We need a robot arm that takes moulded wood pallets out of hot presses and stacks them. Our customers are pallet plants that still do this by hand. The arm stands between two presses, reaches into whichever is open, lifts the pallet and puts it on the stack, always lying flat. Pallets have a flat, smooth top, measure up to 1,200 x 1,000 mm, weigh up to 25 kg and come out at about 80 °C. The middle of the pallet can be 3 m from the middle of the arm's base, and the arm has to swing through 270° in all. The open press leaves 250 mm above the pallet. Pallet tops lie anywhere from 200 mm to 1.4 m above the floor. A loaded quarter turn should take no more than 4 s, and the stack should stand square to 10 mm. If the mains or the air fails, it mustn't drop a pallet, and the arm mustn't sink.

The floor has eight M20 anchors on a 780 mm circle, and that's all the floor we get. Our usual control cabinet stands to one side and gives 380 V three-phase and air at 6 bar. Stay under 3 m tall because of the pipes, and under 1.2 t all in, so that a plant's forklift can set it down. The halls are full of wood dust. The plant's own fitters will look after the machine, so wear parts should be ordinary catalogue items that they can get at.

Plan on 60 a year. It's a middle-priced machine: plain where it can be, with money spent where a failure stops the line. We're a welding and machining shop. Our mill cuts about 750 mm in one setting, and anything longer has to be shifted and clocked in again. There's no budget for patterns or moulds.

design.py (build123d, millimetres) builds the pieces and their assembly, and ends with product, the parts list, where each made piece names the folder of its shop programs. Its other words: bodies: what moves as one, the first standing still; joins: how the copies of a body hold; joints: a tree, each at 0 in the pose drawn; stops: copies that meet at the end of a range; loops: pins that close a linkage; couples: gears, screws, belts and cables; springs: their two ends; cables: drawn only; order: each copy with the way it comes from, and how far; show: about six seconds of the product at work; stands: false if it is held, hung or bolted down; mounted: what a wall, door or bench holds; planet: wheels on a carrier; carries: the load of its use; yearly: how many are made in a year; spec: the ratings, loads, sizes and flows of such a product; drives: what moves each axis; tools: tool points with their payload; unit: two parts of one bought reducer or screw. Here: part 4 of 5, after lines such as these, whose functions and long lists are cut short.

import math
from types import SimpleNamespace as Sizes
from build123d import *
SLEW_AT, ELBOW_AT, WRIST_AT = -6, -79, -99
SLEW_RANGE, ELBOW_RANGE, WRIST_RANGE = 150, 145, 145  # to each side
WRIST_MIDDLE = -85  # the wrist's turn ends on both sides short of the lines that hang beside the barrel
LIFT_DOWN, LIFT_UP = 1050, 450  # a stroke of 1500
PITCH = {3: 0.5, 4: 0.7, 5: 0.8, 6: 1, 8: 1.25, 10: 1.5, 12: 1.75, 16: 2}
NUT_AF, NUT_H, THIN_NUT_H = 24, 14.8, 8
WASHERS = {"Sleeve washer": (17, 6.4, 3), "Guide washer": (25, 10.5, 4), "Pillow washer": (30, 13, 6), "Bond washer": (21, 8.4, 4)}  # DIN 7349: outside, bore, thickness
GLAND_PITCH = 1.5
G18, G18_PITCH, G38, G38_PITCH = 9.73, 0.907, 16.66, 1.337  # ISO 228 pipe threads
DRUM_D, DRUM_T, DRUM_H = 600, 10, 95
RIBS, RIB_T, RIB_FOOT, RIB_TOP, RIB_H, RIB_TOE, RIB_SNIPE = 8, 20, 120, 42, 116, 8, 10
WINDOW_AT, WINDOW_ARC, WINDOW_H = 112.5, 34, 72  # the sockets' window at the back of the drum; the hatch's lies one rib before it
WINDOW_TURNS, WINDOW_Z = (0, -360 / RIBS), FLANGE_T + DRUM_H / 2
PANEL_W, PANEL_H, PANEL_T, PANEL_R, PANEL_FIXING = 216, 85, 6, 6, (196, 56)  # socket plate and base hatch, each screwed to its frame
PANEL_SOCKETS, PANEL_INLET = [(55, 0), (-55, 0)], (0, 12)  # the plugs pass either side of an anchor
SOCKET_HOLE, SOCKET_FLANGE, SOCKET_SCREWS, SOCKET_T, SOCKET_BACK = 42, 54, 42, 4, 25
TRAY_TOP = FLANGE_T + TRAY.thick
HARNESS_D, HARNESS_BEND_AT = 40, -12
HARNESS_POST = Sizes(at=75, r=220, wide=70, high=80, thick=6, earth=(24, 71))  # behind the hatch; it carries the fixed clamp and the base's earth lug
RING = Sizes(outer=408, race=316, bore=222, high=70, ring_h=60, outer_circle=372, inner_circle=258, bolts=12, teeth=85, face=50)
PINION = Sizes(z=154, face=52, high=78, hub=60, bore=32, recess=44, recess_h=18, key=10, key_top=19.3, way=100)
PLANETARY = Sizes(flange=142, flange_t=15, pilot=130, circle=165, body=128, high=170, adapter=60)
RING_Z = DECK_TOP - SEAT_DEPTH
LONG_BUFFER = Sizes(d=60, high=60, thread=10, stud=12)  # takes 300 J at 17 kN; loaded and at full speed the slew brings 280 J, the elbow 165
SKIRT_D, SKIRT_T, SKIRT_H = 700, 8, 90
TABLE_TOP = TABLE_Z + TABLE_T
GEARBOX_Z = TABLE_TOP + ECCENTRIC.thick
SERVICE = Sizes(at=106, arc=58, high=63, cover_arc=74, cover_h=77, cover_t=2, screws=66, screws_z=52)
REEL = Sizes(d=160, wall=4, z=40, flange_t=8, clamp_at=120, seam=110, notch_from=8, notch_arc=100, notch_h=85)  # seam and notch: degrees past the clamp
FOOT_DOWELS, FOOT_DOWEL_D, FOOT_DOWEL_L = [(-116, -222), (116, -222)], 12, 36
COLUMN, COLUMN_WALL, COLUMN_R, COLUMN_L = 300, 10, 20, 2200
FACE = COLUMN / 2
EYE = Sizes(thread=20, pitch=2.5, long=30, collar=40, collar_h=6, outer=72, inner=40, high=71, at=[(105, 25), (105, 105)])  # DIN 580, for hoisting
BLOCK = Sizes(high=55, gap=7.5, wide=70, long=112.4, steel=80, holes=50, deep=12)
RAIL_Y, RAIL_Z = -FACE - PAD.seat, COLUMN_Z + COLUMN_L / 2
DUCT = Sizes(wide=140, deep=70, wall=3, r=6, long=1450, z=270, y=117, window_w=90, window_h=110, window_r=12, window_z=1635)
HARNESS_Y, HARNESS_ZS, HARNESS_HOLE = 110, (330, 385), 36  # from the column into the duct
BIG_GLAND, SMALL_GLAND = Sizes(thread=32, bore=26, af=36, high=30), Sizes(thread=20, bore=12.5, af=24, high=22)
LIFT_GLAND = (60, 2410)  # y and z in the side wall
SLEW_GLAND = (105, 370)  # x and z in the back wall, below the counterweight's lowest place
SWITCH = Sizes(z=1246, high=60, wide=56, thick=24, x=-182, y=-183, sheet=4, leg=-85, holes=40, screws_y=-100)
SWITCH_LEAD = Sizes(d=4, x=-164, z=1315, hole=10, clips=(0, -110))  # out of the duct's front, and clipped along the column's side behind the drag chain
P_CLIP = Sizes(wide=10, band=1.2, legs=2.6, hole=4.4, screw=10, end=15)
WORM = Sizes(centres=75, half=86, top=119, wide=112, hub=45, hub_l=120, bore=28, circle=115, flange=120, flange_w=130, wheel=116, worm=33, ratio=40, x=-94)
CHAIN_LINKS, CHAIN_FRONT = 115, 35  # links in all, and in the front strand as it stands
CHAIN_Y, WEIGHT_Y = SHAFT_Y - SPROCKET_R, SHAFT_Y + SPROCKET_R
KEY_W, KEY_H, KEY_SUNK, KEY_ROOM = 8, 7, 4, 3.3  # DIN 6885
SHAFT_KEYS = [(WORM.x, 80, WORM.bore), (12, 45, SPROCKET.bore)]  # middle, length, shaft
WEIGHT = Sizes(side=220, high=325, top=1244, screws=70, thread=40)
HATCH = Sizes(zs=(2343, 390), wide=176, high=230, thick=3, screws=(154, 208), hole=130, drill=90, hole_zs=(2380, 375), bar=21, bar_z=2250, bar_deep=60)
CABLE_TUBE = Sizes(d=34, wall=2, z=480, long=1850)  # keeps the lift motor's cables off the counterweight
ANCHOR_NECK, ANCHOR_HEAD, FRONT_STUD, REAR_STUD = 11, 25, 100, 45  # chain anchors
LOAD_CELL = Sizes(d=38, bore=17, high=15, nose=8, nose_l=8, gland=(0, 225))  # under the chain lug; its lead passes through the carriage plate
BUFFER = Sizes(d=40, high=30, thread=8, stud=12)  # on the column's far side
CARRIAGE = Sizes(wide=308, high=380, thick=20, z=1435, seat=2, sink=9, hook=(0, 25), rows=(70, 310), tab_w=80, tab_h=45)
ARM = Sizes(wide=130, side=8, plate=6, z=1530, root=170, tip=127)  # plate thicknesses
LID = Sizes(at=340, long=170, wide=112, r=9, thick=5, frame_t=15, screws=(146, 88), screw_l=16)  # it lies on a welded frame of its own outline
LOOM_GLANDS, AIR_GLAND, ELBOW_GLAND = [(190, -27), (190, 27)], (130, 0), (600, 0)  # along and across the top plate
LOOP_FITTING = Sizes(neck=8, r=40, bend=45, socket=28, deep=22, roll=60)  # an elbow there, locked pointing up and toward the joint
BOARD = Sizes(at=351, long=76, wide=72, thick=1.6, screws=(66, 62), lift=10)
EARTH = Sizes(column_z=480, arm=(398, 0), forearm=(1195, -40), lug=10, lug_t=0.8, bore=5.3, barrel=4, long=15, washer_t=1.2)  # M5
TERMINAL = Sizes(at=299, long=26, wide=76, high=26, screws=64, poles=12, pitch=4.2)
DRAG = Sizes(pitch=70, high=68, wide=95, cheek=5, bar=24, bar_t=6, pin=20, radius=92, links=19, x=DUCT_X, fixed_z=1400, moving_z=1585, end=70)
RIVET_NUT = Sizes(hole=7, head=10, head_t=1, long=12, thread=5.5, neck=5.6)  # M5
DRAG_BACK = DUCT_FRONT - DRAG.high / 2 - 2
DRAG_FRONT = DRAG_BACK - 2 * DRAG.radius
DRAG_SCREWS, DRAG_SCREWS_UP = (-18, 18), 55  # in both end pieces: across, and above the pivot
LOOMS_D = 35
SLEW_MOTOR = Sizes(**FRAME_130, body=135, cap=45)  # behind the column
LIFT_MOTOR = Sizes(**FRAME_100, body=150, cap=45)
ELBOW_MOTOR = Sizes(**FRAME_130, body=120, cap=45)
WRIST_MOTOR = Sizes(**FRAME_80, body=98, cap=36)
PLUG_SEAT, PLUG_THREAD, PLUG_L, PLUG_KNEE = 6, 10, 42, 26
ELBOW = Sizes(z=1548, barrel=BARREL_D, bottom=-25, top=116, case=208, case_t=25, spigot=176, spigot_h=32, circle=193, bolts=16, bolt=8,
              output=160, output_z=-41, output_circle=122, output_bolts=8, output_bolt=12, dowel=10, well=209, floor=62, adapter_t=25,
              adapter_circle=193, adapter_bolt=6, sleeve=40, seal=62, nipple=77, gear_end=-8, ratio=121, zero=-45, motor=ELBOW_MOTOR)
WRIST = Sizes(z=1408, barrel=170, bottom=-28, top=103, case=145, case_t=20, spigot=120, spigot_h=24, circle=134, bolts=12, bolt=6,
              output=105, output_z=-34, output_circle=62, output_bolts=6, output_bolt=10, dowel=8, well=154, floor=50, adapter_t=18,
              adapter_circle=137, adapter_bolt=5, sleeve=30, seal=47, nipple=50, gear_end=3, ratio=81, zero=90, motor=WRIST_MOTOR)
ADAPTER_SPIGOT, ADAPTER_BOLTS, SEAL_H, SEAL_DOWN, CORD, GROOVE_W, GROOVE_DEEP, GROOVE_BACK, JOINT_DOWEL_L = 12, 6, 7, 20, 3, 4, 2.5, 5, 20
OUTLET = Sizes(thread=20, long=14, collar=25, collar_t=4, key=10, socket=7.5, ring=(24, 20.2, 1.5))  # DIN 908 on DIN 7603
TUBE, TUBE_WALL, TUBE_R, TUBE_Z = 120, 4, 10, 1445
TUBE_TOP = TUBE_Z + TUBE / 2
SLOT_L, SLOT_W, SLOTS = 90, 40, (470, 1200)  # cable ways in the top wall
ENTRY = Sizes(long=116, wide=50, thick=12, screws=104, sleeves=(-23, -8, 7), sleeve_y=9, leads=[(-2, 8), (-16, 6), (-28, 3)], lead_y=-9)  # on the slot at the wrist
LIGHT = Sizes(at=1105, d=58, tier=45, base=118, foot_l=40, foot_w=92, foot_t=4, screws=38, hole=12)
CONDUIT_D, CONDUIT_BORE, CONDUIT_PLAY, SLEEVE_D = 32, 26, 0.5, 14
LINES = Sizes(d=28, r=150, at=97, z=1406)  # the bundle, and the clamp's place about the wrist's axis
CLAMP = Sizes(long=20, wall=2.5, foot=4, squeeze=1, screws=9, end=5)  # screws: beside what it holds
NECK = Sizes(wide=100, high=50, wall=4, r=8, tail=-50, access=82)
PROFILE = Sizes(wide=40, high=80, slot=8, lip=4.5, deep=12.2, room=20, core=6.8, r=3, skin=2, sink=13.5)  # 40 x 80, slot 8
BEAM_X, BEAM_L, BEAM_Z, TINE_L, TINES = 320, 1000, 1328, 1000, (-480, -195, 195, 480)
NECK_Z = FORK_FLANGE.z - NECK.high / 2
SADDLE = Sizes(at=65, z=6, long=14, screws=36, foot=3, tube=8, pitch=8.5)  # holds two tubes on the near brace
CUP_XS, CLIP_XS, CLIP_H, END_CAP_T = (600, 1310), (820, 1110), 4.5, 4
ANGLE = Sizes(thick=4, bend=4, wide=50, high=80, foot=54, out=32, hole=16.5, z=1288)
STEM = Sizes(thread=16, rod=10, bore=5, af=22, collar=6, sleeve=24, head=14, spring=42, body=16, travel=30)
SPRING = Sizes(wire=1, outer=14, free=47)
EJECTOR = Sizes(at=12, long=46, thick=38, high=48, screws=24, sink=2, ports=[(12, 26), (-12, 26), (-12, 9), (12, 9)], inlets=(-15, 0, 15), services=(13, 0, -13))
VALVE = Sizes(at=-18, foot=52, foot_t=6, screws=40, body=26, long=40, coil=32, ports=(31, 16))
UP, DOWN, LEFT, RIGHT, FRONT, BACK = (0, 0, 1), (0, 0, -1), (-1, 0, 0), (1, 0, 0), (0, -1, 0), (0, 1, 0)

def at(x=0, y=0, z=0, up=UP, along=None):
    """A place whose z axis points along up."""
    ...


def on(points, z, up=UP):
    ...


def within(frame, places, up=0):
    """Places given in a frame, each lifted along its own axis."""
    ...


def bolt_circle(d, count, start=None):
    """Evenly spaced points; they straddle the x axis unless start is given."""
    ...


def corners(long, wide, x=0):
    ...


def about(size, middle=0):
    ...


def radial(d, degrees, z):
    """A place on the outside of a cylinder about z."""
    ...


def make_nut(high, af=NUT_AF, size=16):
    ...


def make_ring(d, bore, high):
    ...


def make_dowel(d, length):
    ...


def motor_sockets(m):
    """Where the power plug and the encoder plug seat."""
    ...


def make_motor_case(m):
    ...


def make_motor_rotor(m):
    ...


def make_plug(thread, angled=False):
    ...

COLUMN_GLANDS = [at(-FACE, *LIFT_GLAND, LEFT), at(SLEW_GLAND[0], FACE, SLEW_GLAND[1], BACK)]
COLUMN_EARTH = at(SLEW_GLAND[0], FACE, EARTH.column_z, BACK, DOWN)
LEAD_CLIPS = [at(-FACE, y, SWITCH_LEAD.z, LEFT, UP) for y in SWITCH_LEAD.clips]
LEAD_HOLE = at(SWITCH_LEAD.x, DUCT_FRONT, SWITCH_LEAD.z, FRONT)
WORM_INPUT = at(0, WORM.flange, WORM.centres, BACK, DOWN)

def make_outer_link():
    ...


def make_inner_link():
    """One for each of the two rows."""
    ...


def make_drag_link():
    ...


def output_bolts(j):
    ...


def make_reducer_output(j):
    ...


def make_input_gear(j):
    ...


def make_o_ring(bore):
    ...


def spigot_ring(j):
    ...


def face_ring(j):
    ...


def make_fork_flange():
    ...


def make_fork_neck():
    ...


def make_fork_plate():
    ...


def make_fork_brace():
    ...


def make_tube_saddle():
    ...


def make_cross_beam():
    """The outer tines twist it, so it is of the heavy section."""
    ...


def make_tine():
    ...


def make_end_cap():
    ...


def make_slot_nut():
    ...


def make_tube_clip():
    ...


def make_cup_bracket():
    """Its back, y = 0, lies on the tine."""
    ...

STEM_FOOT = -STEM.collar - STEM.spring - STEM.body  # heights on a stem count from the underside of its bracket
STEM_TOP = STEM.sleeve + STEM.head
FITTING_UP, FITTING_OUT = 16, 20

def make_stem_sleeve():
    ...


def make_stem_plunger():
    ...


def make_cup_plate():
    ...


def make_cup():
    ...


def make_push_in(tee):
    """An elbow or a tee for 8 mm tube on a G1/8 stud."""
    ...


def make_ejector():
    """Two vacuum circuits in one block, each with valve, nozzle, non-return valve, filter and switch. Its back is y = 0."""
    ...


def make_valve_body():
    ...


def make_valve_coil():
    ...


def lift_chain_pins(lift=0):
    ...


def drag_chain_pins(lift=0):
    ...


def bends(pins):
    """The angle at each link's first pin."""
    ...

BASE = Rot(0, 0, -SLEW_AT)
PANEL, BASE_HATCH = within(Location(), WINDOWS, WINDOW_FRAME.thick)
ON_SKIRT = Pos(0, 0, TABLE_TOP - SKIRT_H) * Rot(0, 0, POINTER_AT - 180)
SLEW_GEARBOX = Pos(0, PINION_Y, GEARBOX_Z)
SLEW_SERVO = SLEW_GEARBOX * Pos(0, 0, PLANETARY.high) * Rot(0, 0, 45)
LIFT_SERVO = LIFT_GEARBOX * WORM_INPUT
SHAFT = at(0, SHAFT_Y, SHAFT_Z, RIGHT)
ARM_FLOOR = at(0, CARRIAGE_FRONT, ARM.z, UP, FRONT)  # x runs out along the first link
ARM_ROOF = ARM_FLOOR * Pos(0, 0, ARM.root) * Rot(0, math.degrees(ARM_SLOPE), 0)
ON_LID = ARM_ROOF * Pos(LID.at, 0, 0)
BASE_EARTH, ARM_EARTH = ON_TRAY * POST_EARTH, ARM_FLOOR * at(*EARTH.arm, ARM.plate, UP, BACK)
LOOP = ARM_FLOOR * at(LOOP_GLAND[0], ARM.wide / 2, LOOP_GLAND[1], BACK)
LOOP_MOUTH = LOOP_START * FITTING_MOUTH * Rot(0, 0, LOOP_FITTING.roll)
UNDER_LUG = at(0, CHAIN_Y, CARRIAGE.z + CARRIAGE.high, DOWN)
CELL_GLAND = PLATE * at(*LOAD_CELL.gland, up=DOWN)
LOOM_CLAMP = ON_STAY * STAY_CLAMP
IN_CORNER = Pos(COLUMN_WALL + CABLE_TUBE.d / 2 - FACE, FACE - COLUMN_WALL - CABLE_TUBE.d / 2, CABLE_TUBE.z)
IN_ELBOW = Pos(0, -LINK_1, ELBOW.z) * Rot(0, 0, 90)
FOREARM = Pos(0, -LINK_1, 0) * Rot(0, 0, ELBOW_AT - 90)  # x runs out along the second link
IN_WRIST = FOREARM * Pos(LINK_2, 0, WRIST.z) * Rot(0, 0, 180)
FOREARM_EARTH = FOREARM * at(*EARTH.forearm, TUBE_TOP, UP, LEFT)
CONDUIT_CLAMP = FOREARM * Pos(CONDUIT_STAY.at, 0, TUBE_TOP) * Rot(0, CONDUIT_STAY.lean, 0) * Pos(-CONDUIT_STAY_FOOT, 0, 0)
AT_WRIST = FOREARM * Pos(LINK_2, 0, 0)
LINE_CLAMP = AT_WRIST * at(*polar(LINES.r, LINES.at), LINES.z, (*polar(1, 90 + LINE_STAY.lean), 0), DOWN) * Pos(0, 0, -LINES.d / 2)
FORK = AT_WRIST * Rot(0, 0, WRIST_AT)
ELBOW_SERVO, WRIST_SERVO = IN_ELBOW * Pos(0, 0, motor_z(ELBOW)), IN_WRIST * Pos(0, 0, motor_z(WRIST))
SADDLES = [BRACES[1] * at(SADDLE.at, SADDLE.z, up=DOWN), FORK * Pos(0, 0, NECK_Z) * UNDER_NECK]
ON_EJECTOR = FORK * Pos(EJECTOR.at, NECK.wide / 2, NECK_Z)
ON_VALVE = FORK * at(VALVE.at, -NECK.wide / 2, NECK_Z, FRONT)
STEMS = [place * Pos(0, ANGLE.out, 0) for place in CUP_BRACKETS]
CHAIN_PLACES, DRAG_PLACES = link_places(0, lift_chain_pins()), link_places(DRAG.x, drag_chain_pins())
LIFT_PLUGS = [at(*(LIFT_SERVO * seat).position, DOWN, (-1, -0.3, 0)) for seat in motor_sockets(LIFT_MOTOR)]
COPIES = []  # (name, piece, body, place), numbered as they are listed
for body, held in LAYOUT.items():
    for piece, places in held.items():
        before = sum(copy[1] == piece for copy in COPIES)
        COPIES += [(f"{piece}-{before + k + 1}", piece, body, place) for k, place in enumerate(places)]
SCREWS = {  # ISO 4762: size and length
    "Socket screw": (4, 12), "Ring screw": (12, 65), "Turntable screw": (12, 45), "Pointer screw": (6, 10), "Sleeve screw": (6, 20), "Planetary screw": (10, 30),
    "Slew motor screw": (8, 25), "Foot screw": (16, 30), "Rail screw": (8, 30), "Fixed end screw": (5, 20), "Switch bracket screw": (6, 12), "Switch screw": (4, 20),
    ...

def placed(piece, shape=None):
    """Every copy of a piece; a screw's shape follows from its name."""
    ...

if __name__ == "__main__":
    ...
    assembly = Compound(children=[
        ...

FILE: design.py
        *placed("Wrist motor", make_motor_case(WRIST_MOTOR)),  # Wrist motor
        *placed("Wrist motor screw"),  # Wrist motor screw
        *placed("Plug M17", make_plug(17)),  # Plug M17
        *placed("Wrist rotor", make_motor_rotor(WRIST_MOTOR)),  # Wrist rotor
        *placed("Wrist input gear", make_input_gear(WRIST)),  # Wrist input gear
        *placed("Wrist gear screw"),  # Wrist gear screw
        *placed("Wrist reducer output", make_reducer_output(WRIST)),  # Wrist reducer output
        *placed("Wrist face O-ring", make_o_ring(face_ring(WRIST))),  # Wrist face O-ring
        *placed("Wrist dowel", make_dowel(WRIST.dowel, JOINT_DOWEL_L)),  # Wrist dowel
        *placed("Wrist output screw"),  # Wrist output screw
        *placed("Fork flange", make_fork_flange()),  # Fork flange
        *placed("Fork neck", make_fork_neck()),  # Fork neck
        *placed("Fork plate", make_fork_plate()),  # Fork plate
        *placed("Fork brace", make_fork_brace()),  # Fork brace
        *placed("Tube saddle", make_tube_saddle()),  # Tube saddle
        *placed("Saddle screw"),  # Saddle screw
        *placed("Cross beam", make_cross_beam()),  # Cross beam
        *placed("Tine", make_tine()),  # Tine
        *placed("Tine screw"),  # Tine screw
        *placed("Beam screw"),  # Beam screw
        *placed("End cap", make_end_cap()),  # End cap
        *placed("Tube clip", make_tube_clip()),  # Tube clip
        *placed("Cup bracket", make_cup_bracket()),  # Cup bracket
        *placed("Slot nut", make_slot_nut()),  # Slot nut
        *placed("Cup bracket screw"),  # Cup bracket screw
        *placed("Stem sleeve", make_stem_sleeve()),  # Stem sleeve
        *placed("Stem nut", make_nut(THIN_NUT_H)),  # Stem nut
        *placed("Stem spring", make_ring(SPRING.outer, SPRING.outer - 2 * SPRING.wire, STEM.spring)),  # Stem spring
        *placed("Ejector", make_ejector()),  # Ejector
        *placed("Ejector screw"),  # Ejector screw
        *placed("Valve body", make_valve_body()),  # Valve body
        *placed("Valve coil", make_valve_coil()),  # Valve coil
        *placed("Valve screw"),  # Valve screw
        *placed("Stem plunger", make_stem_plunger()),  # Stem plunger
        *placed("Cup plate", make_cup_plate()),  # Cup plate
        *placed("Cup", make_cup()),  # Cup
        *placed("Tube tee", make_push_in(tee=True)),  # Tube tee
        *placed("Tube elbow", make_push_in(tee=False)),  # Tube elbow
        *placed("Drag link", make_drag_link()),  # Drag link
        *placed("Outer link", make_outer_link()),  # Outer link
        *placed("Inner link", make_inner_link()),  # Inner link
    ])


# ================================================================ the product
def names(body, *pieces):
    return [name for name, piece, owner, _ in COPIES if body in (None, owner) and (piece in pieces or not pieces)]


def spot(place):
    return [round(v, 3) for v in place.position]


def axis_of(place):
    return [round(v, 6) for v in place.z_axis.direction]


PLACE = {name: place for name, _, _, place in COPIES}
STEEL, STRONG = "mild steel S235", "structural steel S355"
BLACK, WHITE, RED = "#2b2c2e paint", "#ecebe6 paint", "#e8431c paint"


def made(material, finish, *pieces):
    return {piece: {"folder": piece.lower().replace(" ", "_"), "material": material, "finish": finish} for piece in pieces}


def bought(name, material, finish, grams, *threads):
    return {"bought": name, "material": material, "finish": finish, "grams": grams, "threads": [thread for some in threads for thread in some]}


def threads(d, depth, places, pitch=None, male=False):
    return [{"male": male, "d": d, "pitch": pitch or PITCH[d], "from": spot(place), "to": spot(place * Pos(0, 0, -depth))} for place in places]


def servo(name, m, rating, kg):
    sold = f"AC servo motor {m.square} frame, 380 V, {rating}, multi-turn absolute encoder"
    return {f"{name} motor": bought(sold, "aluminium", "#232426 paint", 750 * kg, threads(m.plug, PLUG_THREAD, within(Location(), motor_sockets(m), PLUG_THREAD), 1, True)),
            f"{name} rotor": bought(sold, "steel", "steel", 250 * kg, threads(6, 16, [at(z=-m.shaft_l, up=DOWN)]))}


def joint_parts(name, j, rating, kg):
    sold = f"cycloidal reducer {j.case}, {j.ratio}:1, {rating}, with main bearings and seal"
    return {f"{name} reducer case": bought(sold, "steel", "blackened steel", 350 * kg),
            f"{name} reducer output": bought(sold, "steel", "blackened steel", 610 * kg, threads(j.output_bolt, 24, on(output_bolts(j), j.output_z, DOWN))),
            f"{name} input gear": bought(sold, "hardened steel", "steel", 40 * kg),
            f"{name} seal": bought(f"rotary shaft seal {j.sleeve} x {j.seal} x {SEAL_H}, type AS, nbr", "rubber NBR", "black rubber", 20),
            f"{name} O-ring": {"bought": f"ORING {spigot_ring(j):g}x{CORD}"},
            f"{name} face O-ring": {"bought": f"ORING {face_ring(j):g}x{CORD}"},
            f"{name} dowel": {"bought": f"ISO2338 {j.dowel}x{JOINT_DOWEL_L}"}}


SLEWING_RING = "slewing ring bearing 408 x 222 x 70, four-point contact, sealed, 85 outer teeth of module 5, greased from the inner ring's face"
PLANETARY_UNIT = "planetary gearbox 142, 30:1, 450 N m, 5 arcmin"
WORM_UNIT = "worm gearbox size 75, 40:1, 220 N m, hollow shaft 28"
GUIDE_UNIT = "profile rail and carriage 35, standard, 2160 long, two carriages, 49.5 kN"
PILLOW_UNIT = "pillow block UCP206, shaft 30, 42.9 high, bolts 121 apart"
CHAIN_UNIT = f"roller chain 12B-2, duplex, {CHAIN_LINKS} pitches, 57.8 kN"
DRAG_UNIT = "drag chain 56 x 75, pitch 70, radius 92"
STEM_UNIT = f"sprung suction cup holder M16, stroke 30, G3/8, spring {SPRING.wire} x {SPRING.outer}, free length {SPRING.free}"
CUP_UNIT = "bellows suction cup 100 mm, 1.5 folds, silicone to 180 C, G3/8 male, 230 N"
LIGHT_UNIT = "LED stack light 58 mm, three tiers, 24 V 3 W, folding foot"
VALVE_UNIT = "pneumatic solenoid valve 2/2, normally closed, for blow-off, 24 V DC 3 W"

PIECES = {
    **made(STEEL, BLACK, "Floor flange", "Cable tray", "Harness post", "Drum", "Rib", "Deck", "Guard ring", "Window frame", "Socket plate", "Base hatch", "Slew stop",
           "Harness reel", "Reel flange", "Gearbox bracket", "Loom stay", "Cup bracket"),
    **made(STEEL, WHITE, "Turntable", "Skirt", "Skirt cover", "Pointer", "Foot plate", "Head plate", "Rail pad", "Lift stop", "Duct", "Switch bracket", "Bearing riser",
           "Hatch", "Cable tube", "Fork flange", "Fork neck", "Fork plate", "Fork brace"),
    **made(STRONG, WHITE, "Column tube", "Slew dog"),
    **made(STEEL, RED, "Carriage plate", "Chain lug", "Chain hanger", "Post doubler", "Arm side", "Arm far side", "Arm top", "Arm bottom", "Lid frame", "Lid", "Stop post",
           "Hub cover", "Stop lug", "Line stay"),
    **made(STRONG, RED, "Lift dog", "Elbow barrel", "Elbow hub", "Forearm tube", "Wrist barrel"),
    "Counterweight": {"folder": "counterweight", "material": STEEL, "finish": BLACK, "threads": threads(16, WEIGHT.thread, [at()])},
    **made(STEEL, "zinc steel", "End washer"),
    **made(STEEL, "blackened steel", "Gearbox eccentric"),
    **made("steel C45", "blackened steel", "Lift shaft", "Shaft spacer"),
    **made("alloy steel 42CrMo4", "blackened steel", "Pinion"),
    **made("acetal (POM)", "white plastic", "Cable sleeve", "Weight guide"),
    **made("aluminium 6061-T6", "aluminium", "Elbow adapter", "Wrist adapter"),
    **made("aluminium 6063-T6", "aluminium", "Cross beam", "Tine"),
    **made("FR4", "green plastic", "IO board"),
    **made(STEEL, RED, "Conduit stay"),
    **{piece: {"bought": f"ISO4762 M{size}x{length}"} for piece, (size, length) in SCREWS.items()},
    "Lid screw": {"bought": f"ISO10642 M5x{LID.screw_l}"},
    "Foot dowel": {"bought": f"ISO2338 {FOOT_DOWEL_D}x{FOOT_DOWEL_L}"},
    "Eccentric washer": {"bought": "ISO7089 M12"},
    **{piece: bought(f"heavy washer DIN 7349, {bore:g} x {d} x {thick}", "steel", "zinc steel", round(0.0062 * (d**2 - bore**2) * thick)) for piece, (d, bore, thick) in WASHERS.items()},
    "Anchor nut": {"bought": "ISO4032 M16"},
    "Lock nut": {"bought": "ISO4035 M16"},
    "Stem nut": {"bought": "ISO4035 M16"},
    **{piece: bought(f"parallel key DIN 6885 A {KEY_W} x {KEY_H} x {long}", "steel C45", "steel", 0.43 * long) for piece, (_, long, _) in zip(("Wheel key", "Sprocket key"), SHAFT_KEYS)},
    **servo("Slew", SLEW_MOTOR, "1.5 kW, 6 N m, 2500 rpm, spring-applied 24 V brake of 8 N m", 8.6),
    **servo("Lift", LIFT_MOTOR, "2 kW, 6.4 N m, 3000 rpm, spring-applied 24 V brake of 8 N m", 7.5),
    **servo("Elbow", ELBOW_MOTOR, "1 kW, 4 N m, 2500 rpm, spring-applied 24 V brake of 8 N m", 7.4),
    **servo("Wrist", WRIST_MOTOR, "750 W, 2.4 N m, 3000 rpm, spring-applied 24 V brake of 3 N m", 3.3),
    **joint_parts("Elbow", ELBOW, "1000 N m, tilt 2700 N m", 13),
    **joint_parts("Wrist", WRIST, "167 N m, tilt 880 N m", 4.7),
    "Slewing ring gear": bought(SLEWING_RING, "hardened steel", "blackened steel", 26000),
    "Slewing ring inner": bought(SLEWING_RING, "hardened steel", "blackened steel", 18000, threads(12, 28, on(bolt_circle(RING.inner_circle, RING.bolts), RING.high))),
    "Planetary case": bought(PLANETARY_UNIT, "steel", "grey paint", 9000, threads(SLEW_MOTOR.screw, 18, on(bolt_circle(SLEW_MOTOR.circle, 4, 0), PLANETARY.high))),
    "Planetary output": bought(PLANETARY_UNIT, "hardened steel", "steel", 2800, threads(10, 26, [at(z=PINION.z + PINION.recess_h + 1 - GEARBOX_Z, up=DOWN)])),
    "Planetary input": bought(PLANETARY_UNIT, "hardened steel", "steel", 2200),
    "Worm housing": bought(WORM_UNIT, "aluminium", "#b9bcbf paint", 5000, threads(8, 14, within(at(WORM.wide / 2, up=RIGHT), on(bolt_circle(WORM.circle, 4), 0))),
                           threads(LIFT_MOTOR.screw, 16, within(WORM_INPUT, on(bolt_circle(LIFT_MOTOR.circle, 4), 0)))),
    "Worm wheel": bought(WORM_UNIT, "bronze", "steel", 3000),
    "Worm": bought(WORM_UNIT, "hardened steel", "steel", 1000),
    "Sprocket": bought("duplex sprocket 12B-2, 25 teeth, induction hardened, bore 30, keyway 8", "steel C45", "blackened steel", 4400),
    "Pillow housing": bought(PILLOW_UNIT, "cast iron", BLACK, 1160),
    "Pillow inner ring": bought(PILLOW_UNIT, "bearing steel 100Cr6", "bright steel", 140),
    "Outer link": bought(CHAIN_UNIT, "steel", "blackened steel", 43),
    "Inner link": bought(CHAIN_UNIT, "steel", "dark grey steel", 50),
    **{piece: bought(f"chain anchor bolt for 12B-2, M16 x {stud}", "steel", "zinc steel", 130 + 1.5 * stud, threads(16, stud, [at(z=-ANCHOR_HEAD)], male=True))
       for piece, stud in (("Front anchor", FRONT_STUD), ("Rear anchor", REAR_STUD))},
    "Rail": bought(GUIDE_UNIT, "bearing steel", "ground steel", 13600),
    "Guide block": bought(GUIDE_UNIT, "bearing steel", "ground steel", 1450, threads(8, BLOCK.deep, on(corners(BLOCK.holes, BLOCK.holes), BLOCK.high))),
    "Buffer": bought("polyurethane buffer 40 x 30, stud M8", "polyurethane on steel", "black rubber", 65, threads(BUFFER.thread, BUFFER.stud, [at()], male=True)),
    "Long buffer": bought("cellular polyurethane buffer 60 x 60, 300 J, stud M10", "polyurethane on steel", "black rubber", 150, threads(LONG_BUFFER.thread, LONG_BUFFER.stud, [at()], male=True)),
    "Eye bolt": bought("eye bolt DIN580 M20, 1200 kg, steel C15E, zinc-plated", "forged steel C15E", "zinc steel", 419, threads(EYE.thread, EYE.long, [at()], EYE.pitch, True)),
    "Load cell": bought("ring load cell for M16, 5 kN, two-wire, 24 V, 4 to 20 mA", "stainless steel", "bright steel", 100),
    "Drag link": bought(DRAG_UNIT, "PA6-GF30", "black plastic", 140),
    "Drag fixed end": bought("fixed end piece for drag chain 56 x 75", "PA6-GF30", "black plastic", 120),
    "Drag moving end": bought("moving end piece for drag chain 56 x 75, brass inserts M6", "PA6-GF30", "black plastic", 150,
                              threads(6, 2 * DRAG.cheek, [at(-DRAG.wide / 2, y, DRAG_SCREWS_UP, LEFT) for y in DRAG_SCREWS])),
    **{piece: bought(f"circular motor plug M{d}, keyed, {kind}, 630 V {amps} A", "zinc", "black plastic", 4 * d, threads(d, PLUG_THREAD + 2, [at(up=DOWN)], 1))
       for piece, d, kind, amps in (("Plug M23", 23, "straight", 25), ("Angled plug", 23, "angled", 25), ("Plug M17", 17, "straight", 14))},
    "Duct plug": bought("tube plug 140 x 70", "LDPE", "white plastic", 70),
    "Access plug": bought("ribbed blanking plug 20", "LDPE", "white plastic", 3),
    "Cover plug": bought("ribbed blanking plug 12, flat head", "LDPE", "black plastic", 1),
    "Outlet plug": bought("screw plug DIN908 M20x1.5, steel, hexagon socket 10", STEEL, "zinc steel", 42, threads(OUTLET.thread, OUTLET.long, [at()], GLAND_PITCH, True)),
    "Outlet ring": bought("flat sealing ring DIN 7603 20 x 24 x 1.5, copper, for M20", "copper, annealed", "copper", 1.8),
    "Tube saddle": bought("twin saddle for 8 mm tube", "PA6", "white plastic", 4),
    "Tube clip": bought("clip for 8 mm tube, for slot 8", "PA6", "black plastic", 2),
    "Power socket": bought("circular flange socket size 40, keyed, 24 poles and a leading earth, 630 V 25 A", "zinc", "nickel", 180),
    "Signal socket": bought("circular flange socket size 40, keyed, 41 poles, 60 V 3 A", "zinc", "nickel", 170),
    "Gland": bought("cable gland M32 x 1.5", "PA6", "black plastic", 35, threads(BIG_GLAND.thread, 10, [at()], GLAND_PITCH, True)),
    "Conduit fitting": bought("45 degree elbow fitting M32 x 1.5, positionable, for corrugated conduit 32", "PA6", "black plastic", 50, threads(BIG_GLAND.thread, 10, [at()], GLAND_PITCH, True)),
    "Hose gland": bought("cable gland M20 x 1.5", "PA6", "black plastic", 12, threads(SMALL_GLAND.thread, 10, [at()], GLAND_PITCH, True)),
    "Air inlet": bought("bulkhead push-in fitting M20 x 1.5, 10 mm tube, 10 bar", "brass", "nickel", 50, threads(SMALL_GLAND.thread, 10, [at()], GLAND_PITCH, True)),
    "Terminal block": bought("terminal block, 12 poles, 500 V 17 A", "PA6", "grey plastic", 60),
    "Standoff": bought("hexagon standoff M3 x 10, male and female", "brass", "nickel", 2, threads(3, 6, [at()], male=True), threads(3, 7, [at(z=BOARD.lift)])),
    "Reference switch": bought("inductive proximity switch, flat, 15 mm, 24 V 0.2 W", "PBT", "#e8431c plastic", 150),
    "Grease nipple": bought("cone-headed grease nipple M6, short", "steel", "zinc steel", 3, threads(6, 5.5, [at()], male=True)),
    "Grommet": bought("oblong grommet 90 x 40", "rubber", "black rubber", 8),
    "Window grommet": bought("edge grommet 90 x 110 for 3 mm sheet", "rubber", "black rubber", 12),
    "Loom bush": bought("long rubber grommet 36 x 32, for a 13 mm wall", "rubber", "black rubber", 6),
    "Tube bush": bought("ribbed end bush for tube 34 x 2", "LDPE", "black plastic", 2),
    "Lead bush": bought("rubber grommet 10 x 6, for 3 mm sheet", "rubber", "black rubber", 1),
    "Lead clip": bought("nylon P-clip 4 mm, 10 wide, M4, black", "PA6", "black plastic", 0.6),
    "Rivet nut": bought("rivet nut M5 x 13, flat head, grip to 3", "steel", "zinc steel", 2, threads(5, RIVET_NUT.thread, [at(z=-RIVET_NUT.long, up=DOWN)])),
    "Earth lug": bought("bare ring terminal M5 for the earth wire, 2.5 mm2", "copper", "tin", 1),
    "Earth washer": bought("conical spring washer M5, pressed flat", "steel", "zinc steel", 0.5),
    "Seal washer": bought("bonded sealing washer for M6, 6.7 x 11 x 1", "steel", "zinc steel", 0.4),
    **{f"{name} clamp": bought(f"two-hole saddle clamp for a bundle or conduit of {d}", "PA6", "black plastic", d / 4)
       for name, d in (("Conduit", CONDUIT_D), ("Loom", LOOMS_D), ("Harness", HARNESS_D), ("Line", LINES.d))},
    "Entry plate": bought("split cable entry plate 116 x 50, six gripping inserts", "PA6", "black plastic", 60),
    "Light base": bought(LIGHT_UNIT, "ABS", "white plastic", 220),
    **{f"{colour} tier": bought(LIGHT_UNIT, "PC", f"{shade} plastic", 60) for colour, shade in (("Green", "#19c24a"), ("Amber", "#ffcf0d"), ("Red", "#e8102c"))},
    "End cap": bought("end cap for profile 40 x 80", "PA6", "black plastic", 14),
    "Slot nut": bought("T-slot nut for profile, slot 8, M6, drop-in, steel", "mild steel", "zinc steel", 13.8, threads(6, 7.6, [at(z=1.2)])),
    "Stem sleeve": bought(STEM_UNIT, "brass", "nickel", 42, threads(STEM.thread, STEM.sleeve, [at(z=STEM.sleeve)], male=True)),
    "Stem plunger": bought(STEM_UNIT, "stainless steel", "bright steel", 75, threads(G18, 9, [at(z=STEM_TOP)], G18_PITCH), threads(G38, 12, [at(z=STEM_FOOT, up=DOWN)], G38_PITCH)),
    "Stem spring": bought(STEM_UNIT, "stainless steel", "steel", 2),
    "Cup plate": bought(CUP_UNIT, "aluminium", BLACK, 68, threads(G38, 9, [at(z=9)], G38_PITCH, True)),
    "Cup": bought(CUP_UNIT, "silicone rubber", "black rubber", 60),
    **{piece: bought(f"push-in {kind} for vacuum, G1/8 stud, 8 mm tube", "brass", "nickel", 20, threads(G18, 6.5, [at()], G18_PITCH, True))
       for piece, kind in (("Tube tee", "tee"), ("Tube elbow", "elbow"))},
    "Ejector": bought("twin vacuum ejector with normally open valves, non-return valves, filters and vacuum switches, 2 x 180 l/min, 24 V 4 W", "aluminium", "#dcdad6 paint", 420),
    "Valve body": bought(VALVE_UNIT, "aluminium", "aluminium", 100),
    "Valve coil": bought(VALVE_UNIT, "copper", "black plastic", 90),
}

# Fillet and corner welds, MAG. Each weldment has its seats and threads cut, and is painted, before anything is screwed to it; the beads are not drawn
WELDS = [*[(piece, "Floor flange") for piece in ("Cable tray", "Drum", "Rib", "Window frame")], ("Harness post", "Cable tray"),
         ("Rib", "Drum"), ("Deck", "Drum"), ("Guard ring", "Deck"), ("Slew stop", "Deck"), ("Window frame", "Guard ring"),
         ("Skirt", "Turntable"), ("Slew dog", "Turntable"), ("Harness reel", "Reel flange"),
         *[(piece, "Column tube") for piece in ("Cable tube", "Rail pad", "Foot plate", "Head plate", "Lift stop", "Duct")],
         *[(plate, end) for plate in ("Arm side", "Arm far side", "Arm top", "Arm bottom") for end in ("Carriage plate", "Elbow barrel")], ("Lift dog", "Carriage plate"),
         *[(side, plate) for side in ("Arm side", "Arm far side") for plate in ("Arm top", "Arm bottom")], ("Lid frame", "Arm top"),
         *[("Post doubler", plate) for plate in ("Arm bottom", "Arm side", "Arm far side")],
         *[(piece, "Forearm tube") for piece in ("Elbow hub", "Wrist barrel", "Stop lug", "Line stay", "Conduit stay")], ("Stop lug", "Elbow hub"),
         ("Fork flange", "Fork neck"), ("Fork plate", "Fork neck"), ("Fork brace", "Fork neck"), ("Fork brace", "Fork plate")]
# The plugs, the tube bushes and the end caps' pegs grip by ribs, which are drawn smooth
PRESSED = [("Foot dowel", "Turntable"), ("Duct plug", "Duct"), ("Access plug", "Foot plate"), ("Cover plug", "Hub cover"), ("Tube bush", "Cable tube"),
           *[(f"{j} {piece}", f"{j} {seat}") for j in ("Elbow", "Wrist") for piece, seat in (("dowel", "reducer output"), ("seal", "adapter"))]]
JOINS = [[name, f"{other}-1", how] for pairs, how in ((WELDS, "weld"), (PRESSED, "press")) for piece, other in pairs for name in names(None, piece)]
JOINS += [[frame, f"Rib-{k + 1}", "weld"] for frame, turn in zip(names(None, "Window frame"), WINDOW_TURNS) for k in range(RIBS) if abs(k * 360 / RIBS - WINDOW_AT - turn) < 360 / RIBS]
JOINS += [[clip, f"Tine-{k // 2 + 1}", "snap"] for k, clip in enumerate(names(None, "Tube clip"))]
JOINS += [[nut, "Duct-1", "crimp"] for nut in names(None, "Rivet nut")]  # set with pliers; the collar that folds up behind the wall is not drawn
JOINS += [[screw, f"{shaft}-1", "glue"] for screw, shaft in zip(names(None, "End screw", "Elbow gear screw", "Wrist gear screw"), ("Planetary output", "Lift shaft", "Lift shaft", "Elbow rotor", "Wrist rotor"))]
JOINS += [[cap, profile, "press"] for cap, profile in zip(names(None, "End cap"), ["Cross beam-1"] * 2 + names(None, "Tine"))]


def joint(name, kind, parent, body, place, **more):
    return {"name": name, "type": kind, "on": parent, "moves": body, "at": spot(place), "axis": axis_of(place), **more}


def swing(limit, pose):
    return [-limit - pose, limit - pose]


def chain_hinges(name, root, x, pins, low, high):
    return [joint(f"{name} {k + 1}", "hinge", f"{name} {k}" if k else root, f"{name} {k + 1}", at(x, *pins[k], RIGHT), range=[round(low - bend, 1), round(high - bend, 1)], limp=True)
            for k, bend in enumerate(bends(pins))]


CUPS = [f"cup {k + 1}" for k in range(len(STEMS))]

JOINTS = [
    joint("slew", "hinge", "base", "column", at(z=RING_Z + RING.high / 2), range=swing(SLEW_RANGE, SLEW_AT)),
    joint("lift", "slide", "column", "carriage", at(0, RAIL_Y, CARRIAGE.z + CARRIAGE.high / 2), range=[-LIFT_DOWN, LIFT_UP]),
    joint("elbow", "hinge", "carriage", "forearm", IN_ELBOW, range=swing(ELBOW_RANGE, ELBOW_AT)),
    joint("wrist", "hinge", "forearm", "fork", IN_WRIST, range=swing(WRIST_RANGE, WRIST_AT - WRIST_MIDDLE)),  # its drive keeps it in range, and its brake when the drive is off
    joint("pinion", "hinge", "column", "pinion", SLEW_GEARBOX),
    joint("slew rotor", "hinge", "column", "slew rotor", SLEW_SERVO),
    joint("lift shaft", "hinge", "column", "lift shaft", SHAFT),
    joint("lift rotor", "hinge", "column", "lift rotor", LIFT_SERVO),
    joint("counterweight", "slide", "column", "counterweight", at(0, WEIGHT_Y, WEIGHT.top), range=[-LIFT_UP, LIFT_DOWN]),
    joint("elbow rotor", "hinge", "carriage", "elbow rotor", ELBOW_SERVO),
    joint("wrist rotor", "hinge", "forearm", "wrist rotor", WRIST_SERVO),
    # Spring and weight hold each plunger down on its head.
    *[joint(cup, "slide", "fork", cup, stem, range=[0, STEM.travel], holds_by="load") for cup, stem in zip(CUPS, STEMS)],
    *chain_hinges("drag", "column", DRAG.x, drag_chain_pins(), -47, 0.5),
    *chain_hinges("chain", "carriage", 0, lift_chain_pins(), -30, 30),
]


# ---------------------------------------------------------------- cables and hoses
def via(body, frame, *stations):
    """Stations of a cable, each a point and a heading in that frame."""
    return [[body, spot(place), axis_of(place)] for place in [frame * Location(Plane(point, z_dir=heading)) for point, heading in stations]]


def cable(d, *parts, finish="black rubber"):
    return {"d": d, "finish": finish, "through": [station for part in parts for station in part]}


WORLD = Location()


def along_circle(r, turn, z, way):
    """A place on a circle about the slew axis, its x axis heading against the clock (BACK) or with it (FRONT)."""
    return Rot(0, 0, turn) * at(r, 0, z, UP, way)


# The harness is stranded in a braided sleeve, and taped round where the two clamps grip it. From the fixed clamp it runs with the clock along the drum's wall,
# turns in a half circle of radius 85, and winds back on the reel to the turning clamp. Over the whole slew that bend rolls through 81 degrees and
# 20 to 240 degrees lie on the reel; nothing is twisted, and nothing beyond either clamp moves.
ON_WALL_R, ON_REEL_R, LYING_Z = DRUM_D / 2 - DRUM_T - HARNESS_D / 2, (REEL.d + HARNESS_D) / 2, TRAY_TOP + HARNESS_D / 2
PAST_CLAMP = Rot(0, 0, REEL.clamp_at)
HARNESS_WAY = {
    "base": within(BASE, [along_circle(HARNESS_POST.r + HARNESS_D / 2, HARNESS_POST.at, WINDOW_Z, FRONT) * Pos(x, 0, 0) for x in (-HARNESS_POST.wide / 2, CLAMP.long / 2)]
                   + [along_circle(ON_WALL_R, turn, LYING_Z, FRONT) for turn in (30, HARNESS_BEND_AT)]
                   + [Rot(0, 0, HARNESS_BEND_AT) * at((ON_WALL_R + ON_REEL_R) / 2, (ON_REEL_R - ON_WALL_R) / 2, LYING_Z, UP, LEFT), along_circle(ON_REEL_R, HARNESS_BEND_AT, LYING_Z, BACK)]),
    "column": [along_circle(ON_REEL_R, REEL.clamp_at - 70, LYING_Z + 3, BACK), along_circle(ON_REEL_R, REEL.clamp_at, WINDOW_Z, BACK),
               *within(PAST_CLAMP, [Pos(30, 62, 88) * Rot(0, 0, 190) * Rot(0, -15, 0), Pos(-20, 8, TABLE_TOP - 20) * Rot(0, 0, 215) * Rot(0, -90, 0)])],
}


def from_base(socket, offset, in_bundle, back=SOCKET_BACK):
    """From the back of a socket into the harness, and with it up through the sleeve."""
    x, y, bend = socket[0] + offset[0], socket[1] + offset[1], 60
    return (via("base", PANEL, ((x, y, PANEL_T - back), DOWN), *[((x - bend, y, PANEL_T - back - bend), LEFT)] * (socket[0] > 0))
            + [station for body, places in HARNESS_WAY.items() for place in places for station in via(body, place, ((0, *in_bundle), RIGHT))])


def into_lug(body, place):
    return via(body, place, ((EARTH.long, 0, EARTH.barrel / 2 + 0.2), LEFT))


def into_plug(body, servo_place, m, which):
    return via(body, servo_place * motor_sockets(m)[which], ((0, 0, PLUG_L), DOWN))


def through_gland(body, gland, x, outward):
    ends = [((x, 0, -10), UP), ((x, 0, BIG_GLAND.high), UP)] if outward else [((x, 0, BIG_GLAND.high), DOWN), ((x, 0, -10), DOWN)]
    return via(body, gland, *ends)


def to_first_link(hole, lane, in_clamp, gland):
    """Through the column's wall, up the duct, round the drag chain, through the clamp on the stay and in an arch into the first link."""
    x, rear = DRAG.x + lane, DUCT.y + 20
    entry = ARM_ROOF * Pos(*gland, 0)
    held = (0, in_clamp[0], LOOMS_D / 2 + in_clamp[1])
    way = entry.position - (LOOM_CLAMP * Pos(held)).position
    crown = entry.position - way / 2
    return (via("column", WORLD, ((COLUMN_WALL - FACE, HARNESS_Y, hole), LEFT), ((x - 18, rear - 15, hole + 95), UP), ((x, rear, hole + 400), UP), ((x, rear, DUCT.window_z - 50), UP),
                ((x, rear - 58, DUCT.window_z + 8), FRONT), ((x, rear - 116, DUCT.window_z - 50), DOWN), ((x, DRAG_BACK - 6, DRAG.fixed_z + DRAG.end), DOWN))
            + [station for k, link in enumerate(DRAG_PLACES) for station in via(f"drag {k + 1}", link, ((lane, 0, -DRAG.pitch / 2), DOWN))]
            + via("carriage", WORLD, ((x, DRAG_FRONT, DRAG.moving_z + DRAG.end), UP)) + via("carriage", LOOM_CLAMP, (held, RIGHT))
            + via("carriage", WORLD, ((crown.X - 15, crown.Y - 15, 1925 - lane / 2), (way.X, 0.7 * way.Y, 0))) + through_gland("carriage", entry, 0, False))


def slew_lead(which, side):
    return (through_gland("column", COLUMN_GLANDS[1], side, True)
            + via("column", WORLD, ((SLEW_GLAND[0] + side + 55, 275, 405 + 15 * which), (0.6, 0.7, 0.5)), ((160, 372, 505 + 48 * which), (-0.75, 0.3, 0.6))) + into_plug("column", SLEW_SERVO, SLEW_MOTOR, which))


def lift_lead(which, side):
    y, z = LIFT_GLAND
    return (via("column", IN_CORNER, ((-side, 0, -20), UP), ((-side, 0, CABLE_TUBE.long), UP))
            + via("column", WORLD, ((-60 - side, 118, z - 2), (0.7, -0.8, 0.6)), ((-79 - side / 3, y + side, z + 16), (-0.8, -0.4, -0.3))) + through_gland("column", COLUMN_GLANDS[0], side, True)
            + via("column", WORLD, ((-245, y + 16 + side, z + 80), (0, 0.2, 1))) + via("column", LIFT_PLUGS[which], ((PLUG_L, 0, PLUG_KNEE), LEFT)))


BOARD_TOP, TERMINAL_TOP, CONDUIT_END = ARM.plate + BOARD.lift + BOARD.thick, ARM.plate + TERMINAL.high, 960
BOARD_PLUGS = {"J1": (-24, 0), "J2": (24, -14), "J3": (24, 14), "J4": (10, 0), "J5": (-19, 25)}  # loom; elbow encoder; wrist encoder; fork and light; load cell


def from_board(plug, high):
    x, y = BOARD_PLUGS[plug]
    return via("carriage", ARM_FLOOR, ((BOARD.at + x, y, BOARD_TOP), UP), ((BOARD.at + x + 60, y, high), RIGHT))


def from_terminals(y, high):
    return via("carriage", ARM_FLOOR, ((TERMINAL.at + 7, y, TERMINAL_TOP), UP), ((TERMINAL.at + 80, y - 14, high), RIGHT))


def elbow_lead(which, side):
    return (via("carriage", ARM_FLOOR, ((ELBOW_GLAND[0] - 60, side, 75), RIGHT)) + through_gland("carriage", ARM_ROOF * at(*ELBOW_GLAND, along=BACK), side, True)
            + via("carriage", ARM_ROOF, ((ELBOW_GLAND[0] + 42 + 20 * which, side, 68 + 12 * which), (1, 0, 0.2 * which))) + into_plug("carriage", ELBOW_SERVO, ELBOW_MOTOR, which))


def into_conduit(x, y):
    return via("carriage", LOOP, ((x - 60, y, -70), RIGHT), ((x, y, -10), UP), ((x, y, LOOP_FITTING.neck), UP)) + via("carriage", LOOP_MOUTH, ((x, y, -LOOP_FITTING.deep), UP))


def from_conduit(y, z, entry=None):
    """Out of the conduit's mouth in the second link, and up through the entry plate at the wrist."""
    x, across = entry or (0, 0)
    rise = [((SLOTS[1] + x - 60, across, TUBE_Z - 10 + z), RIGHT), ((SLOTS[1] + x, across, TUBE_TOP - TUBE_WALL), UP), ((SLOTS[1] + x, across, TUBE_TOP + ENTRY.thick), UP)]
    return via("forearm", FOREARM, ((CONDUIT_END, y, TUBE_Z - 10 + z), RIGHT), *(rise if entry else []))


def hanging_loop(k):
    """Over the wrist barrel's rim, down through the clamp on the stay, past the fork outside valve and ejector, and in a deep loop up into the ejector."""
    shift = ENTRY.sleeves[k] - ENTRY.sleeves[1]
    y, z = [(0, 1.37 * SLEEVE_D), (-SLEEVE_D / 2, SLEEVE_D / 2), (SLEEVE_D / 2, SLEEVE_D / 2)][k]  # in the clamp, one lies on the other two
    return (from_conduit(6 * (k - 1), -5, (ENTRY.sleeves[k], ENTRY.sleeve_y))
            + via("forearm", AT_WRIST, ((-68 + 0.6 * shift, 70 - 0.6 * shift, TUBE_TOP + 74 + 10 * (k == 1)), (1, 1, 0)))
            + via("forearm", LINE_CLAMP, ((-CLAMP.long / 2, y, z), RIGHT), ((LINES.z - NECK_Z + NECK.high / 2, y, z), RIGHT), ((265, y, z - 20), (1, 0, -1.4)))
            + via("fork", ON_EJECTOR, ((EJECTOR.inlets[2 - k], EJECTOR.thick / 2, -EJECTOR.high / 2 - 6), UP)))


def vacuum_tube(tine, to_saddle, *route):
    """From its port on the ejector, close along the neck to a saddle, and on to the near cup of a tine."""
    (z, y), saddle, side = EJECTOR.ports[tine], SADDLES[tine < 2], (-1, 1)[tine % 2]
    return (via("fork", ON_EJECTOR, ((EJECTOR.long / 2 + 6, y, z), RIGHT)) + via("fork", FORK, to_saddle)
            + via("fork", saddle, *[((x, side * SADDLE.pitch / 2, SADDLE.tube / 2 + 1), RIGHT) for x in about(SADDLE.long)]) + via("fork", FORK, *route)
            + via(CUPS[2 * tine], STEMS[2 * tine], ((12 - FITTING_OUT, 0, STEM_TOP + FITTING_UP), RIGHT)))


OVER_BEAM, UNDER_BEAM = BEAM_Z + PROFILE.high / 2 + CLIP_H, BEAM_Z - PROFILE.high / 2 - 8
(POWER, SIGNAL), GREEN_YELLOW = PANEL_SOCKETS, "#9bc21c plastic"
CABLES = [
    # Slew motor and lift motor, each with its brake, and their encoders; reference switch.
    cable(10, from_base(POWER, (-11, -7), (13, 5)), slew_lead(0, 6)),
    cable(8, from_base(SIGNAL, (-12, -6), (7, 14)), slew_lead(1, -6)),
    cable(12, from_base(POWER, (10, -8), (-4, 13)), lift_lead(0, -5)),
    cable(8, from_base(SIGNAL, (0, -12), (4, 5)), lift_lead(1, 6)),
    cable(SWITCH_LEAD.d, from_base(SIGNAL, (12, -6), (-14, -10)),
          via("column", WORLD, ((COLUMN_WALL - FACE, HARNESS_Y - 12, HARNESS_ZS[0]), LEFT), ((-185, HARNESS_Y - 16, HARNESS_ZS[0] + 30), UP), ((SWITCH_LEAD.x, HARNESS_Y, SWITCH_LEAD.z - 30), UP)),
          via("column", LEAD_HOLE, ((0, 0, 0), UP)), *[via("column", clip, ((0, 0, P_CLIP.band + SWITCH_LEAD.d / 2), FRONT)) for clip in LEAD_CLIPS],
          via("column", WORLD, ((-162, -174, SWITCH_LEAD.z), FRONT), ((-163, SWITCH.y - SWITCH.thick / 2, SWITCH.z + SWITCH.high / 2), DOWN))),
    # Earth wires of base, column and first link; the second link's runs through the conduit.
    cable(3, via("base", PANEL, ((POWER[0], POWER[1] - 15, PANEL_T - SOCKET_BACK), DOWN), ((10, 26, -80), LEFT)), into_lug("base", BASE_EARTH), finish=GREEN_YELLOW),
    cable(3, from_base(POWER, (-13, 8), (16, -2)), via("column", COLUMN_GLANDS[1], ((0, -9, -10), UP), ((0, -9, BIG_GLAND.high), UP), ((0, -34, 48), FRONT)),
          into_lug("column", COLUMN_EARTH), finish=GREEN_YELLOW),
    cable(3, via("carriage", ARM_FLOOR, ((TERMINAL.at + 7, 21, TERMINAL_TOP), UP), ((345, 42, 48), RIGHT), ((EARTH.arm[0], 44, 24), DOWN)), into_lug("carriage", ARM_EARTH), finish=GREEN_YELLOW),
    cable(3, from_terminals(6, 90), into_conduit(0, 0), finish=GREEN_YELLOW),
    cable(3, from_conduit(0, 9, (ENTRY.leads[2][0], ENTRY.lead_y)), via("forearm", FOREARM, ((SLOTS[1] - 36, -22, TUBE_TOP + 30), (-0.6, -1, 0)), ((SLOTS[1] - 42, -37, TUBE_TOP + 16), DOWN)),
          into_lug("forearm", FOREARM_EARTH), finish=GREEN_YELLOW),
    # The arm's power loom, signal loom and air hose. They are tied to combs in both end pieces of the drag chain, which are not drawn
    cable(18, from_base(POWER, (0, 9), (7, -8)), to_first_link(HARNESS_ZS[0], -22, (0, -8), LOOM_GLANDS[0]),
          via("carriage", ARM_FLOOR, ((TERMINAL.at - TERMINAL.long / 2, -12, ARM.plate + 15), RIGHT))),
    cable(16, from_base(SIGNAL, (0, 8), (-11, 0)), to_first_link(HARNESS_ZS[1] - 7, 0, (0, 9), LOOM_GLANDS[1]),
          via("carriage", ARM_FLOOR, ((251, 16, 86), RIGHT), ((BOARD.at + BOARD_PLUGS["J1"][0], 0, BOARD_TOP), DOWN))),
    cable(10, from_base(PANEL_INLET, (0, 0), (-7, -13), 10), to_first_link(HARNESS_ZS[1] + 9, 20, (12, 2), AIR_GLAND),
          via("carriage", ARM_FLOOR, ((200, 40, 60), RIGHT), ((430, 44, 70), RIGHT)), into_conduit(-6, -4)),
    # The load cell's screened lead.
    cable(6, via("carriage", UNDER_LUG, ((LOAD_CELL.d / 2 + LOAD_CELL.nose_l, 0, LOAD_CELL.high / 2), RIGHT), ((50, 0, 40), UP), ((0, -8, 125), UP)),
          via("carriage", CELL_GLAND, ((0, 0, SMALL_GLAND.high), DOWN), ((0, 0, -CARRIAGE.thick), DOWN)),
          via("carriage", ARM_FLOOR, ((100, 20, 110), RIGHT), ((289, 30, 105), RIGHT), ((BOARD.at + BOARD_PLUGS["J5"][0], BOARD_PLUGS["J5"][1], BOARD_TOP), DOWN))),
    # Elbow motor with its brake, and its encoder.
    cable(10, from_terminals(-20, 80), elbow_lead(0, -6)),
    cable(8, from_board("J2", 60), elbow_lead(1, 6)),
    # Wrist power, wrist encoder and the 24 V lines join the air hose in the conduit, which loops round the elbow.
    # They fill 38% of its bore and run through it unbroken, and the 24 V cable parts behind it for the light and the fork; they are not drawn inside it
    cable(8, from_terminals(-8, 100), into_conduit(6, -6)),
    cable(6, from_board("J3", 65), into_conduit(7, 4)),
    cable(7, from_board("J4", 80), into_conduit(-2, 8)),
    cable(CONDUIT_D, via("carriage", LOOP_MOUTH, ((0, 0, -LOOP_FITTING.deep), UP), ((0, 0, 0), UP)),
          via("carriage", WORLD, ((200, -925, 1680), (1, -0.25, 0.2)), ((240, -1130, 1680), (-1, -0.7, -0.4))),
          via("forearm", FOREARM, ((-20, 132, 1624), (1, 0.2, -0.15)), ((100, 86, 1612), (0.7, -1, -0.05))),
          via("forearm", CONDUIT_CLAMP, *[((x, 0, CONDUIT_D / 2), RIGHT) for x in about(CLAMP.long)]),
          via("forearm", FOREARM, ((335, 0, TUBE_TOP + 18), RIGHT), ((400, 0, TUBE_TOP + 24), RIGHT), ((SLOTS[0], 0, TUBE_TOP), (1, 0, -0.72)), ((620, 0, TUBE_Z - 10), RIGHT), ((CONDUIT_END, 0, TUBE_Z - 10), RIGHT))),
    # Wrist motor with its brake, and its encoder; stack light.
    *[cable(d, from_conduit(5 - 10 * which, 5, (x, ENTRY.lead_y)), via("forearm", FOREARM, ((SLOTS[1] + 28, -6, TUBE_TOP + 40 + 44 * which), RIGHT)),
            into_plug("forearm", WRIST_SERVO, WRIST_MOTOR, which)) for which, (x, d) in enumerate(ENTRY.leads[:2])],
    cable(5, from_conduit(0, 1), via("forearm", FOREARM, ((LIGHT.at, 0, TUBE_TOP), UP))),
    # Air, valve lead and switch lead to the fork, each in a sleeve.
    *[cable(SLEEVE_D, hanging_loop(k)) for k in range(3)],
    # The blow-off valve's lead, its air from the ejector's gallery, and its outlet, which reaches each circuit through a non-return valve in the ejector.
    *[cable(d, via("fork", ON_EJECTOR, ((x, 6, -EJECTOR.high / 2 - 1), DOWN)), via("fork", FORK, ((x, -10, NECK_Z - 65), FRONT)), via("fork", ON_VALVE, (end, BACK)))
      for d, x, end in zip((4, 6, 6), EJECTOR.services, [(0, -18, VALVE.long + 16), *[(0, -20, z) for z in VALVE.ports]])],
    # Vacuum: one circuit serves the outer tines and one the inner, so either holds the pallet level alone, with 61 N a cup.
    # The near tines' tubes pass over the cross beam, the far ones' under it.
    cable(8, vacuum_tube(3, ((135, 58, NECK_Z + 4), RIGHT), ((290, 270, OVER_BEAM + 2), (0.4, 1, 0.1)), ((325, 450, OVER_BEAM), (0.2, 1, 0)), ((400, 512, OVER_BEAM), (1, 0.2, 0)))),
    cable(8, vacuum_tube(2, ((135, 58, NECK_Z - 13), RIGHT), ((283, 222, OVER_BEAM + 1), (0.9, 0.7, 0.3)), ((380, 240, OVER_BEAM), RIGHT))),
    cable(8, vacuum_tube(1, ((100, 50, 1301), (0.7, -0.65, -0.2)), ((260, -25, 1278), (0.7, -0.7, -0.15)), ((380, -120, UNDER_BEAM), (1, -0.4, 0.1)))),
    cable(8, vacuum_tube(0, ((100, 62, 1305), (0.65, -0.55, -0.5)), ((262, -20, 1240), (0.4, -0.85, -0.3)), ((390, -380, UNDER_BEAM - 6), (0.7, -0.7, 0.1)))),
    *[cable(8, via(CUPS[k], STEMS[k], ((FITTING_OUT - 12, 0, STEM_TOP + FITTING_UP), RIGHT)),
            via("fork", STEMS[k], ((130, -20, OVER_BEAM + 1 - ANGLE.z), (1, -0.4, 0))), via("fork", FORK, *[((x, TINES[k // 2], OVER_BEAM), RIGHT) for x in CLIP_XS]),
            via("fork", STEMS[k + 1], ((20, -ANGLE.out, OVER_BEAM - ANGLE.z), RIGHT), ((85, 45, 70), (0, 1, -0.4)), ((42, 82, 44), (-1, 0, -0.2))),
            via(CUPS[k + 1], STEMS[k + 1], ((0, FITTING_OUT - 12, STEM_TOP + FITTING_UP), FRONT))) for k in range(0, len(STEMS), 2)],
]


# ---------------------------------------------------------------- order of assembly
def put(copies, way=UP, travel=60, **more):
    return {"put": copies, "from": list(way), "travel": travel, **more}


def fit(body, *pieces, way=UP, travel=60):
    return put(names(body, *pieces), way, travel)


def drive_in(body, *pieces, travel=None):
    """Screws, plugs and the like go in along their own axes: one step for each piece and direction."""
    steps = []
    for piece in pieces:
        ways = {}
        for name in names(body, piece):
            ways.setdefault(tuple(axis_of(PLACE[name])), []).append(name)
        steps += [put(copies, way, travel or SCREWS.get(piece, (0, 20))[1] + 5) for way, copies in ways.items()]
    return steps


def from_the_sides(piece, out):
    """Screws with something over their heads come in from the left and the right."""
    return [{"put": [name for name in names(None, piece) if side * PLACE[name].position.X > 0], "path": [out, [side * 400, 0, 0]]} for side in (-1, 1)]


def group(name, steps, way=UP, travel=100):
    return [{"group": name, "steps": steps}, put([f"@{name}"], way, travel)]


def fit_servo(name, place):
    return [put([f"{name} motor-1", f"{name} rotor-1"], axis_of(place), 90), *drive_in(None, f"{name} motor screw", travel=150)]


def fit_joint(name, body, place):
    """The dowel is pressed in on the bench. The output's back stands proud of the case and lies on a ring anvil, so the main bearings take none of the force."""
    return [*group(f"{name} reducer", [fit(None, f"{name} reducer case", f"{name} reducer output", f"{name} input gear"), fit(None, f"{name} dowel", way=DOWN),
                                       put([f"{name} O-ring-2"], UP, 80)], DOWN, 130),
            *drive_in(None, f"{name} case screw"),
            *group(f"{name} adapter", [fit(None, f"{name} adapter"), fit(None, f"{name} seal"), put([f"{name} O-ring-1"], DOWN), *drive_in(body, "Grease nipple")]),
            *drive_in(None, f"{name} adapter screw", travel=90), *fit_servo(name, place), *drive_in(body, "Plug M23", "Plug M17"),
            *drive_in(f"{name.lower()} rotor", "Seal washer", f"{name} gear screw", travel=100)]


def under_lid(*pieces):
    """Lowered through the middle of the first link's opening, and moved along to its place."""
    return [{"put": [name], "path": [[0, 0, 40], [0, round(ON_LID.position.Y - PLACE[name].position.Y, 1), 0], [0, 0, 160]]} for name in names("carriage", *pieces)]


def fit_cup(k):
    side, nuts = axis_of(FORK * at(up=BACK)), [f"Slot nut-{2 * k + n}" for n in (1, 2)]
    return [put(nuts, TINE_WAY, TINE_L), put([f"Cup bracket-{k + 1}"], side), put([f"Cup bracket screw-{2 * k + n}" for n in (1, 2)], side, 20),
            put([f"Stem {part}-{k + 1}" for part in ("sleeve", "spring", "plunger")], DOWN), put([f"Stem nut-{k + 1}"]),
            fit(CUPS[k], "Cup plate", "Cup", way=DOWN), fit(CUPS[k], "Tube tee", "Tube elbow")]


TINE_WAY, OUTWARD, INWARD = axis_of(FORK * at(up=RIGHT)), axis_of(FOREARM * at(up=RIGHT)), axis_of(FOREARM * at(up=LEFT))
EARTHING = ("Earth lug", "Earth washer", "Earth screw")
COVERED = [name for name in names(None, "Rail screw") if abs(PLACE[name].position.Z - CARRIAGE.z - CARRIAGE.high / 2) < CARRIAGE.high / 2]
# The harness is made up on a bench with crimped contacts, which pass glands and tubes and then click into their plugs. It is drawn in through the drum's two windows
# and the column's hatches, before its clamps and the covers go on, and is changed the same way with the robot anchored. It has no steps here
ORDER = [
    {"group": "base", "steps": [fit(None, "Floor flange"), *[fit("base", piece, travel=130) for piece in ("Cable tray", "Harness post", "Drum", "Rib", "Window frame", "Deck", "Guard ring", "Slew stop")],
                                *drive_in("base", "Long buffer", "Bond washer", "Bond screw", travel=30)]},
    {"put": ["@base"]},
    fit(None, "Slewing ring gear", "Slewing ring inner"), *drive_in("base", "Ring screw", travel=90),
    *group("turntable", [fit(None, "Turntable"), fit(None, "Slew dog", way=DOWN), fit(None, "Skirt", way=DOWN),
                         fit(None, "Gearbox eccentric"), *drive_in(None, "Eccentric washer", "Eccentric screw"),
                         fit(None, "Planetary case", "Planetary output", "Planetary input", travel=90), *drive_in(None, "Planetary screw"),
                         fit(None, "Pinion", way=DOWN, travel=90), *drive_in("pinion", "End washer", "End screw", travel=50),
                         *group("reel", [fit(None, "Harness reel"), fit(None, "Reel flange")], DOWN), *drive_in(None, "Reel screw", travel=200)], travel=220),
    *drive_in("column", "Turntable screw", travel=50), fit(None, "Cable sleeve", travel=120), *drive_in("column", "Sleeve washer", "Sleeve screw", "Grease nipple", "Foot dowel", "Pointer", "Pointer screw"),
    put(["Skirt cover-1"], axis_of(ON_SKIRT * radial(SKIRT_D, SERVICE.at, 0))), *drive_in(None, "Skirt screw"),
    {"group": "counterweight", "steps": [fit(None, "Rear anchor"), fit("counterweight", "Lock nut", way=DOWN), fit(None, "Counterweight", way=DOWN),
                                         put(["Weight guide-1"]), put(["Weight guide-2"], DOWN), *drive_in(None, "Guide washer", "Guide screw")]},
    # The counterweight slides into the lying column, and hangs on the locking bar until the chain is in; the carriage waits on its lower buffer.
    *group("column", [fit(None, "Column tube"), fit(None, "Cable tube", travel=COLUMN_L), fit(None, "Rail pad", way=FRONT), fit(None, "Lift stop", way=RIGHT), fit(None, "Foot plate", way=DOWN),
                      fit(None, "Head plate"), fit(None, "Duct", way=LEFT), {"put": names(None, "Loom bush"), "path": [[60, 0, 0], [0, 0, -250]]}, put(["Tube bush-1"], DOWN, 280),
                      {"put": ["Tube bush-2"], "path": [[0, 0, HATCH.hole_zs[0] - CABLE_TUBE.z - CABLE_TUBE.long], [FACE / 2, WEIGHT_Y - IN_CORNER.position.Y, 0], [COLUMN, 0, 0]]},
                      put(["@counterweight"], DOWN, 1200), *drive_in(None, "Eye bolt", travel=40)]),
    *from_the_sides("Foot screw", [0, 0, 42]),
    *drive_in("column", "Access plug", "Buffer", "Gland", "Duct plug", "Window grommet", "Lead bush", "Lead clip", "Clip screw", "Rivet nut", *EARTHING),
    *fit_servo("Slew", SLEW_SERVO), *drive_in("column", "Plug M23"),
    # Each rail is pressed against its pad's shoulder along its whole length as its screws are tightened.
    *[put([f"Rail-{k}", f"Guide block-{2 * k - 1}", f"Guide block-{2 * k}"], FRONT) for k in (1, 2)],
    put([name for name in names(None, "Rail screw") if name not in COVERED], FRONT),
    put(COVERED, FRONT, aside={name: [0, 0, -CARRIAGE.high] for name in names(None, "Guide block")}),
    fit(None, "Switch bracket", way=LEFT), *drive_in("column", "Switch bracket screw", "Reference switch", "Switch screw", travel=35),
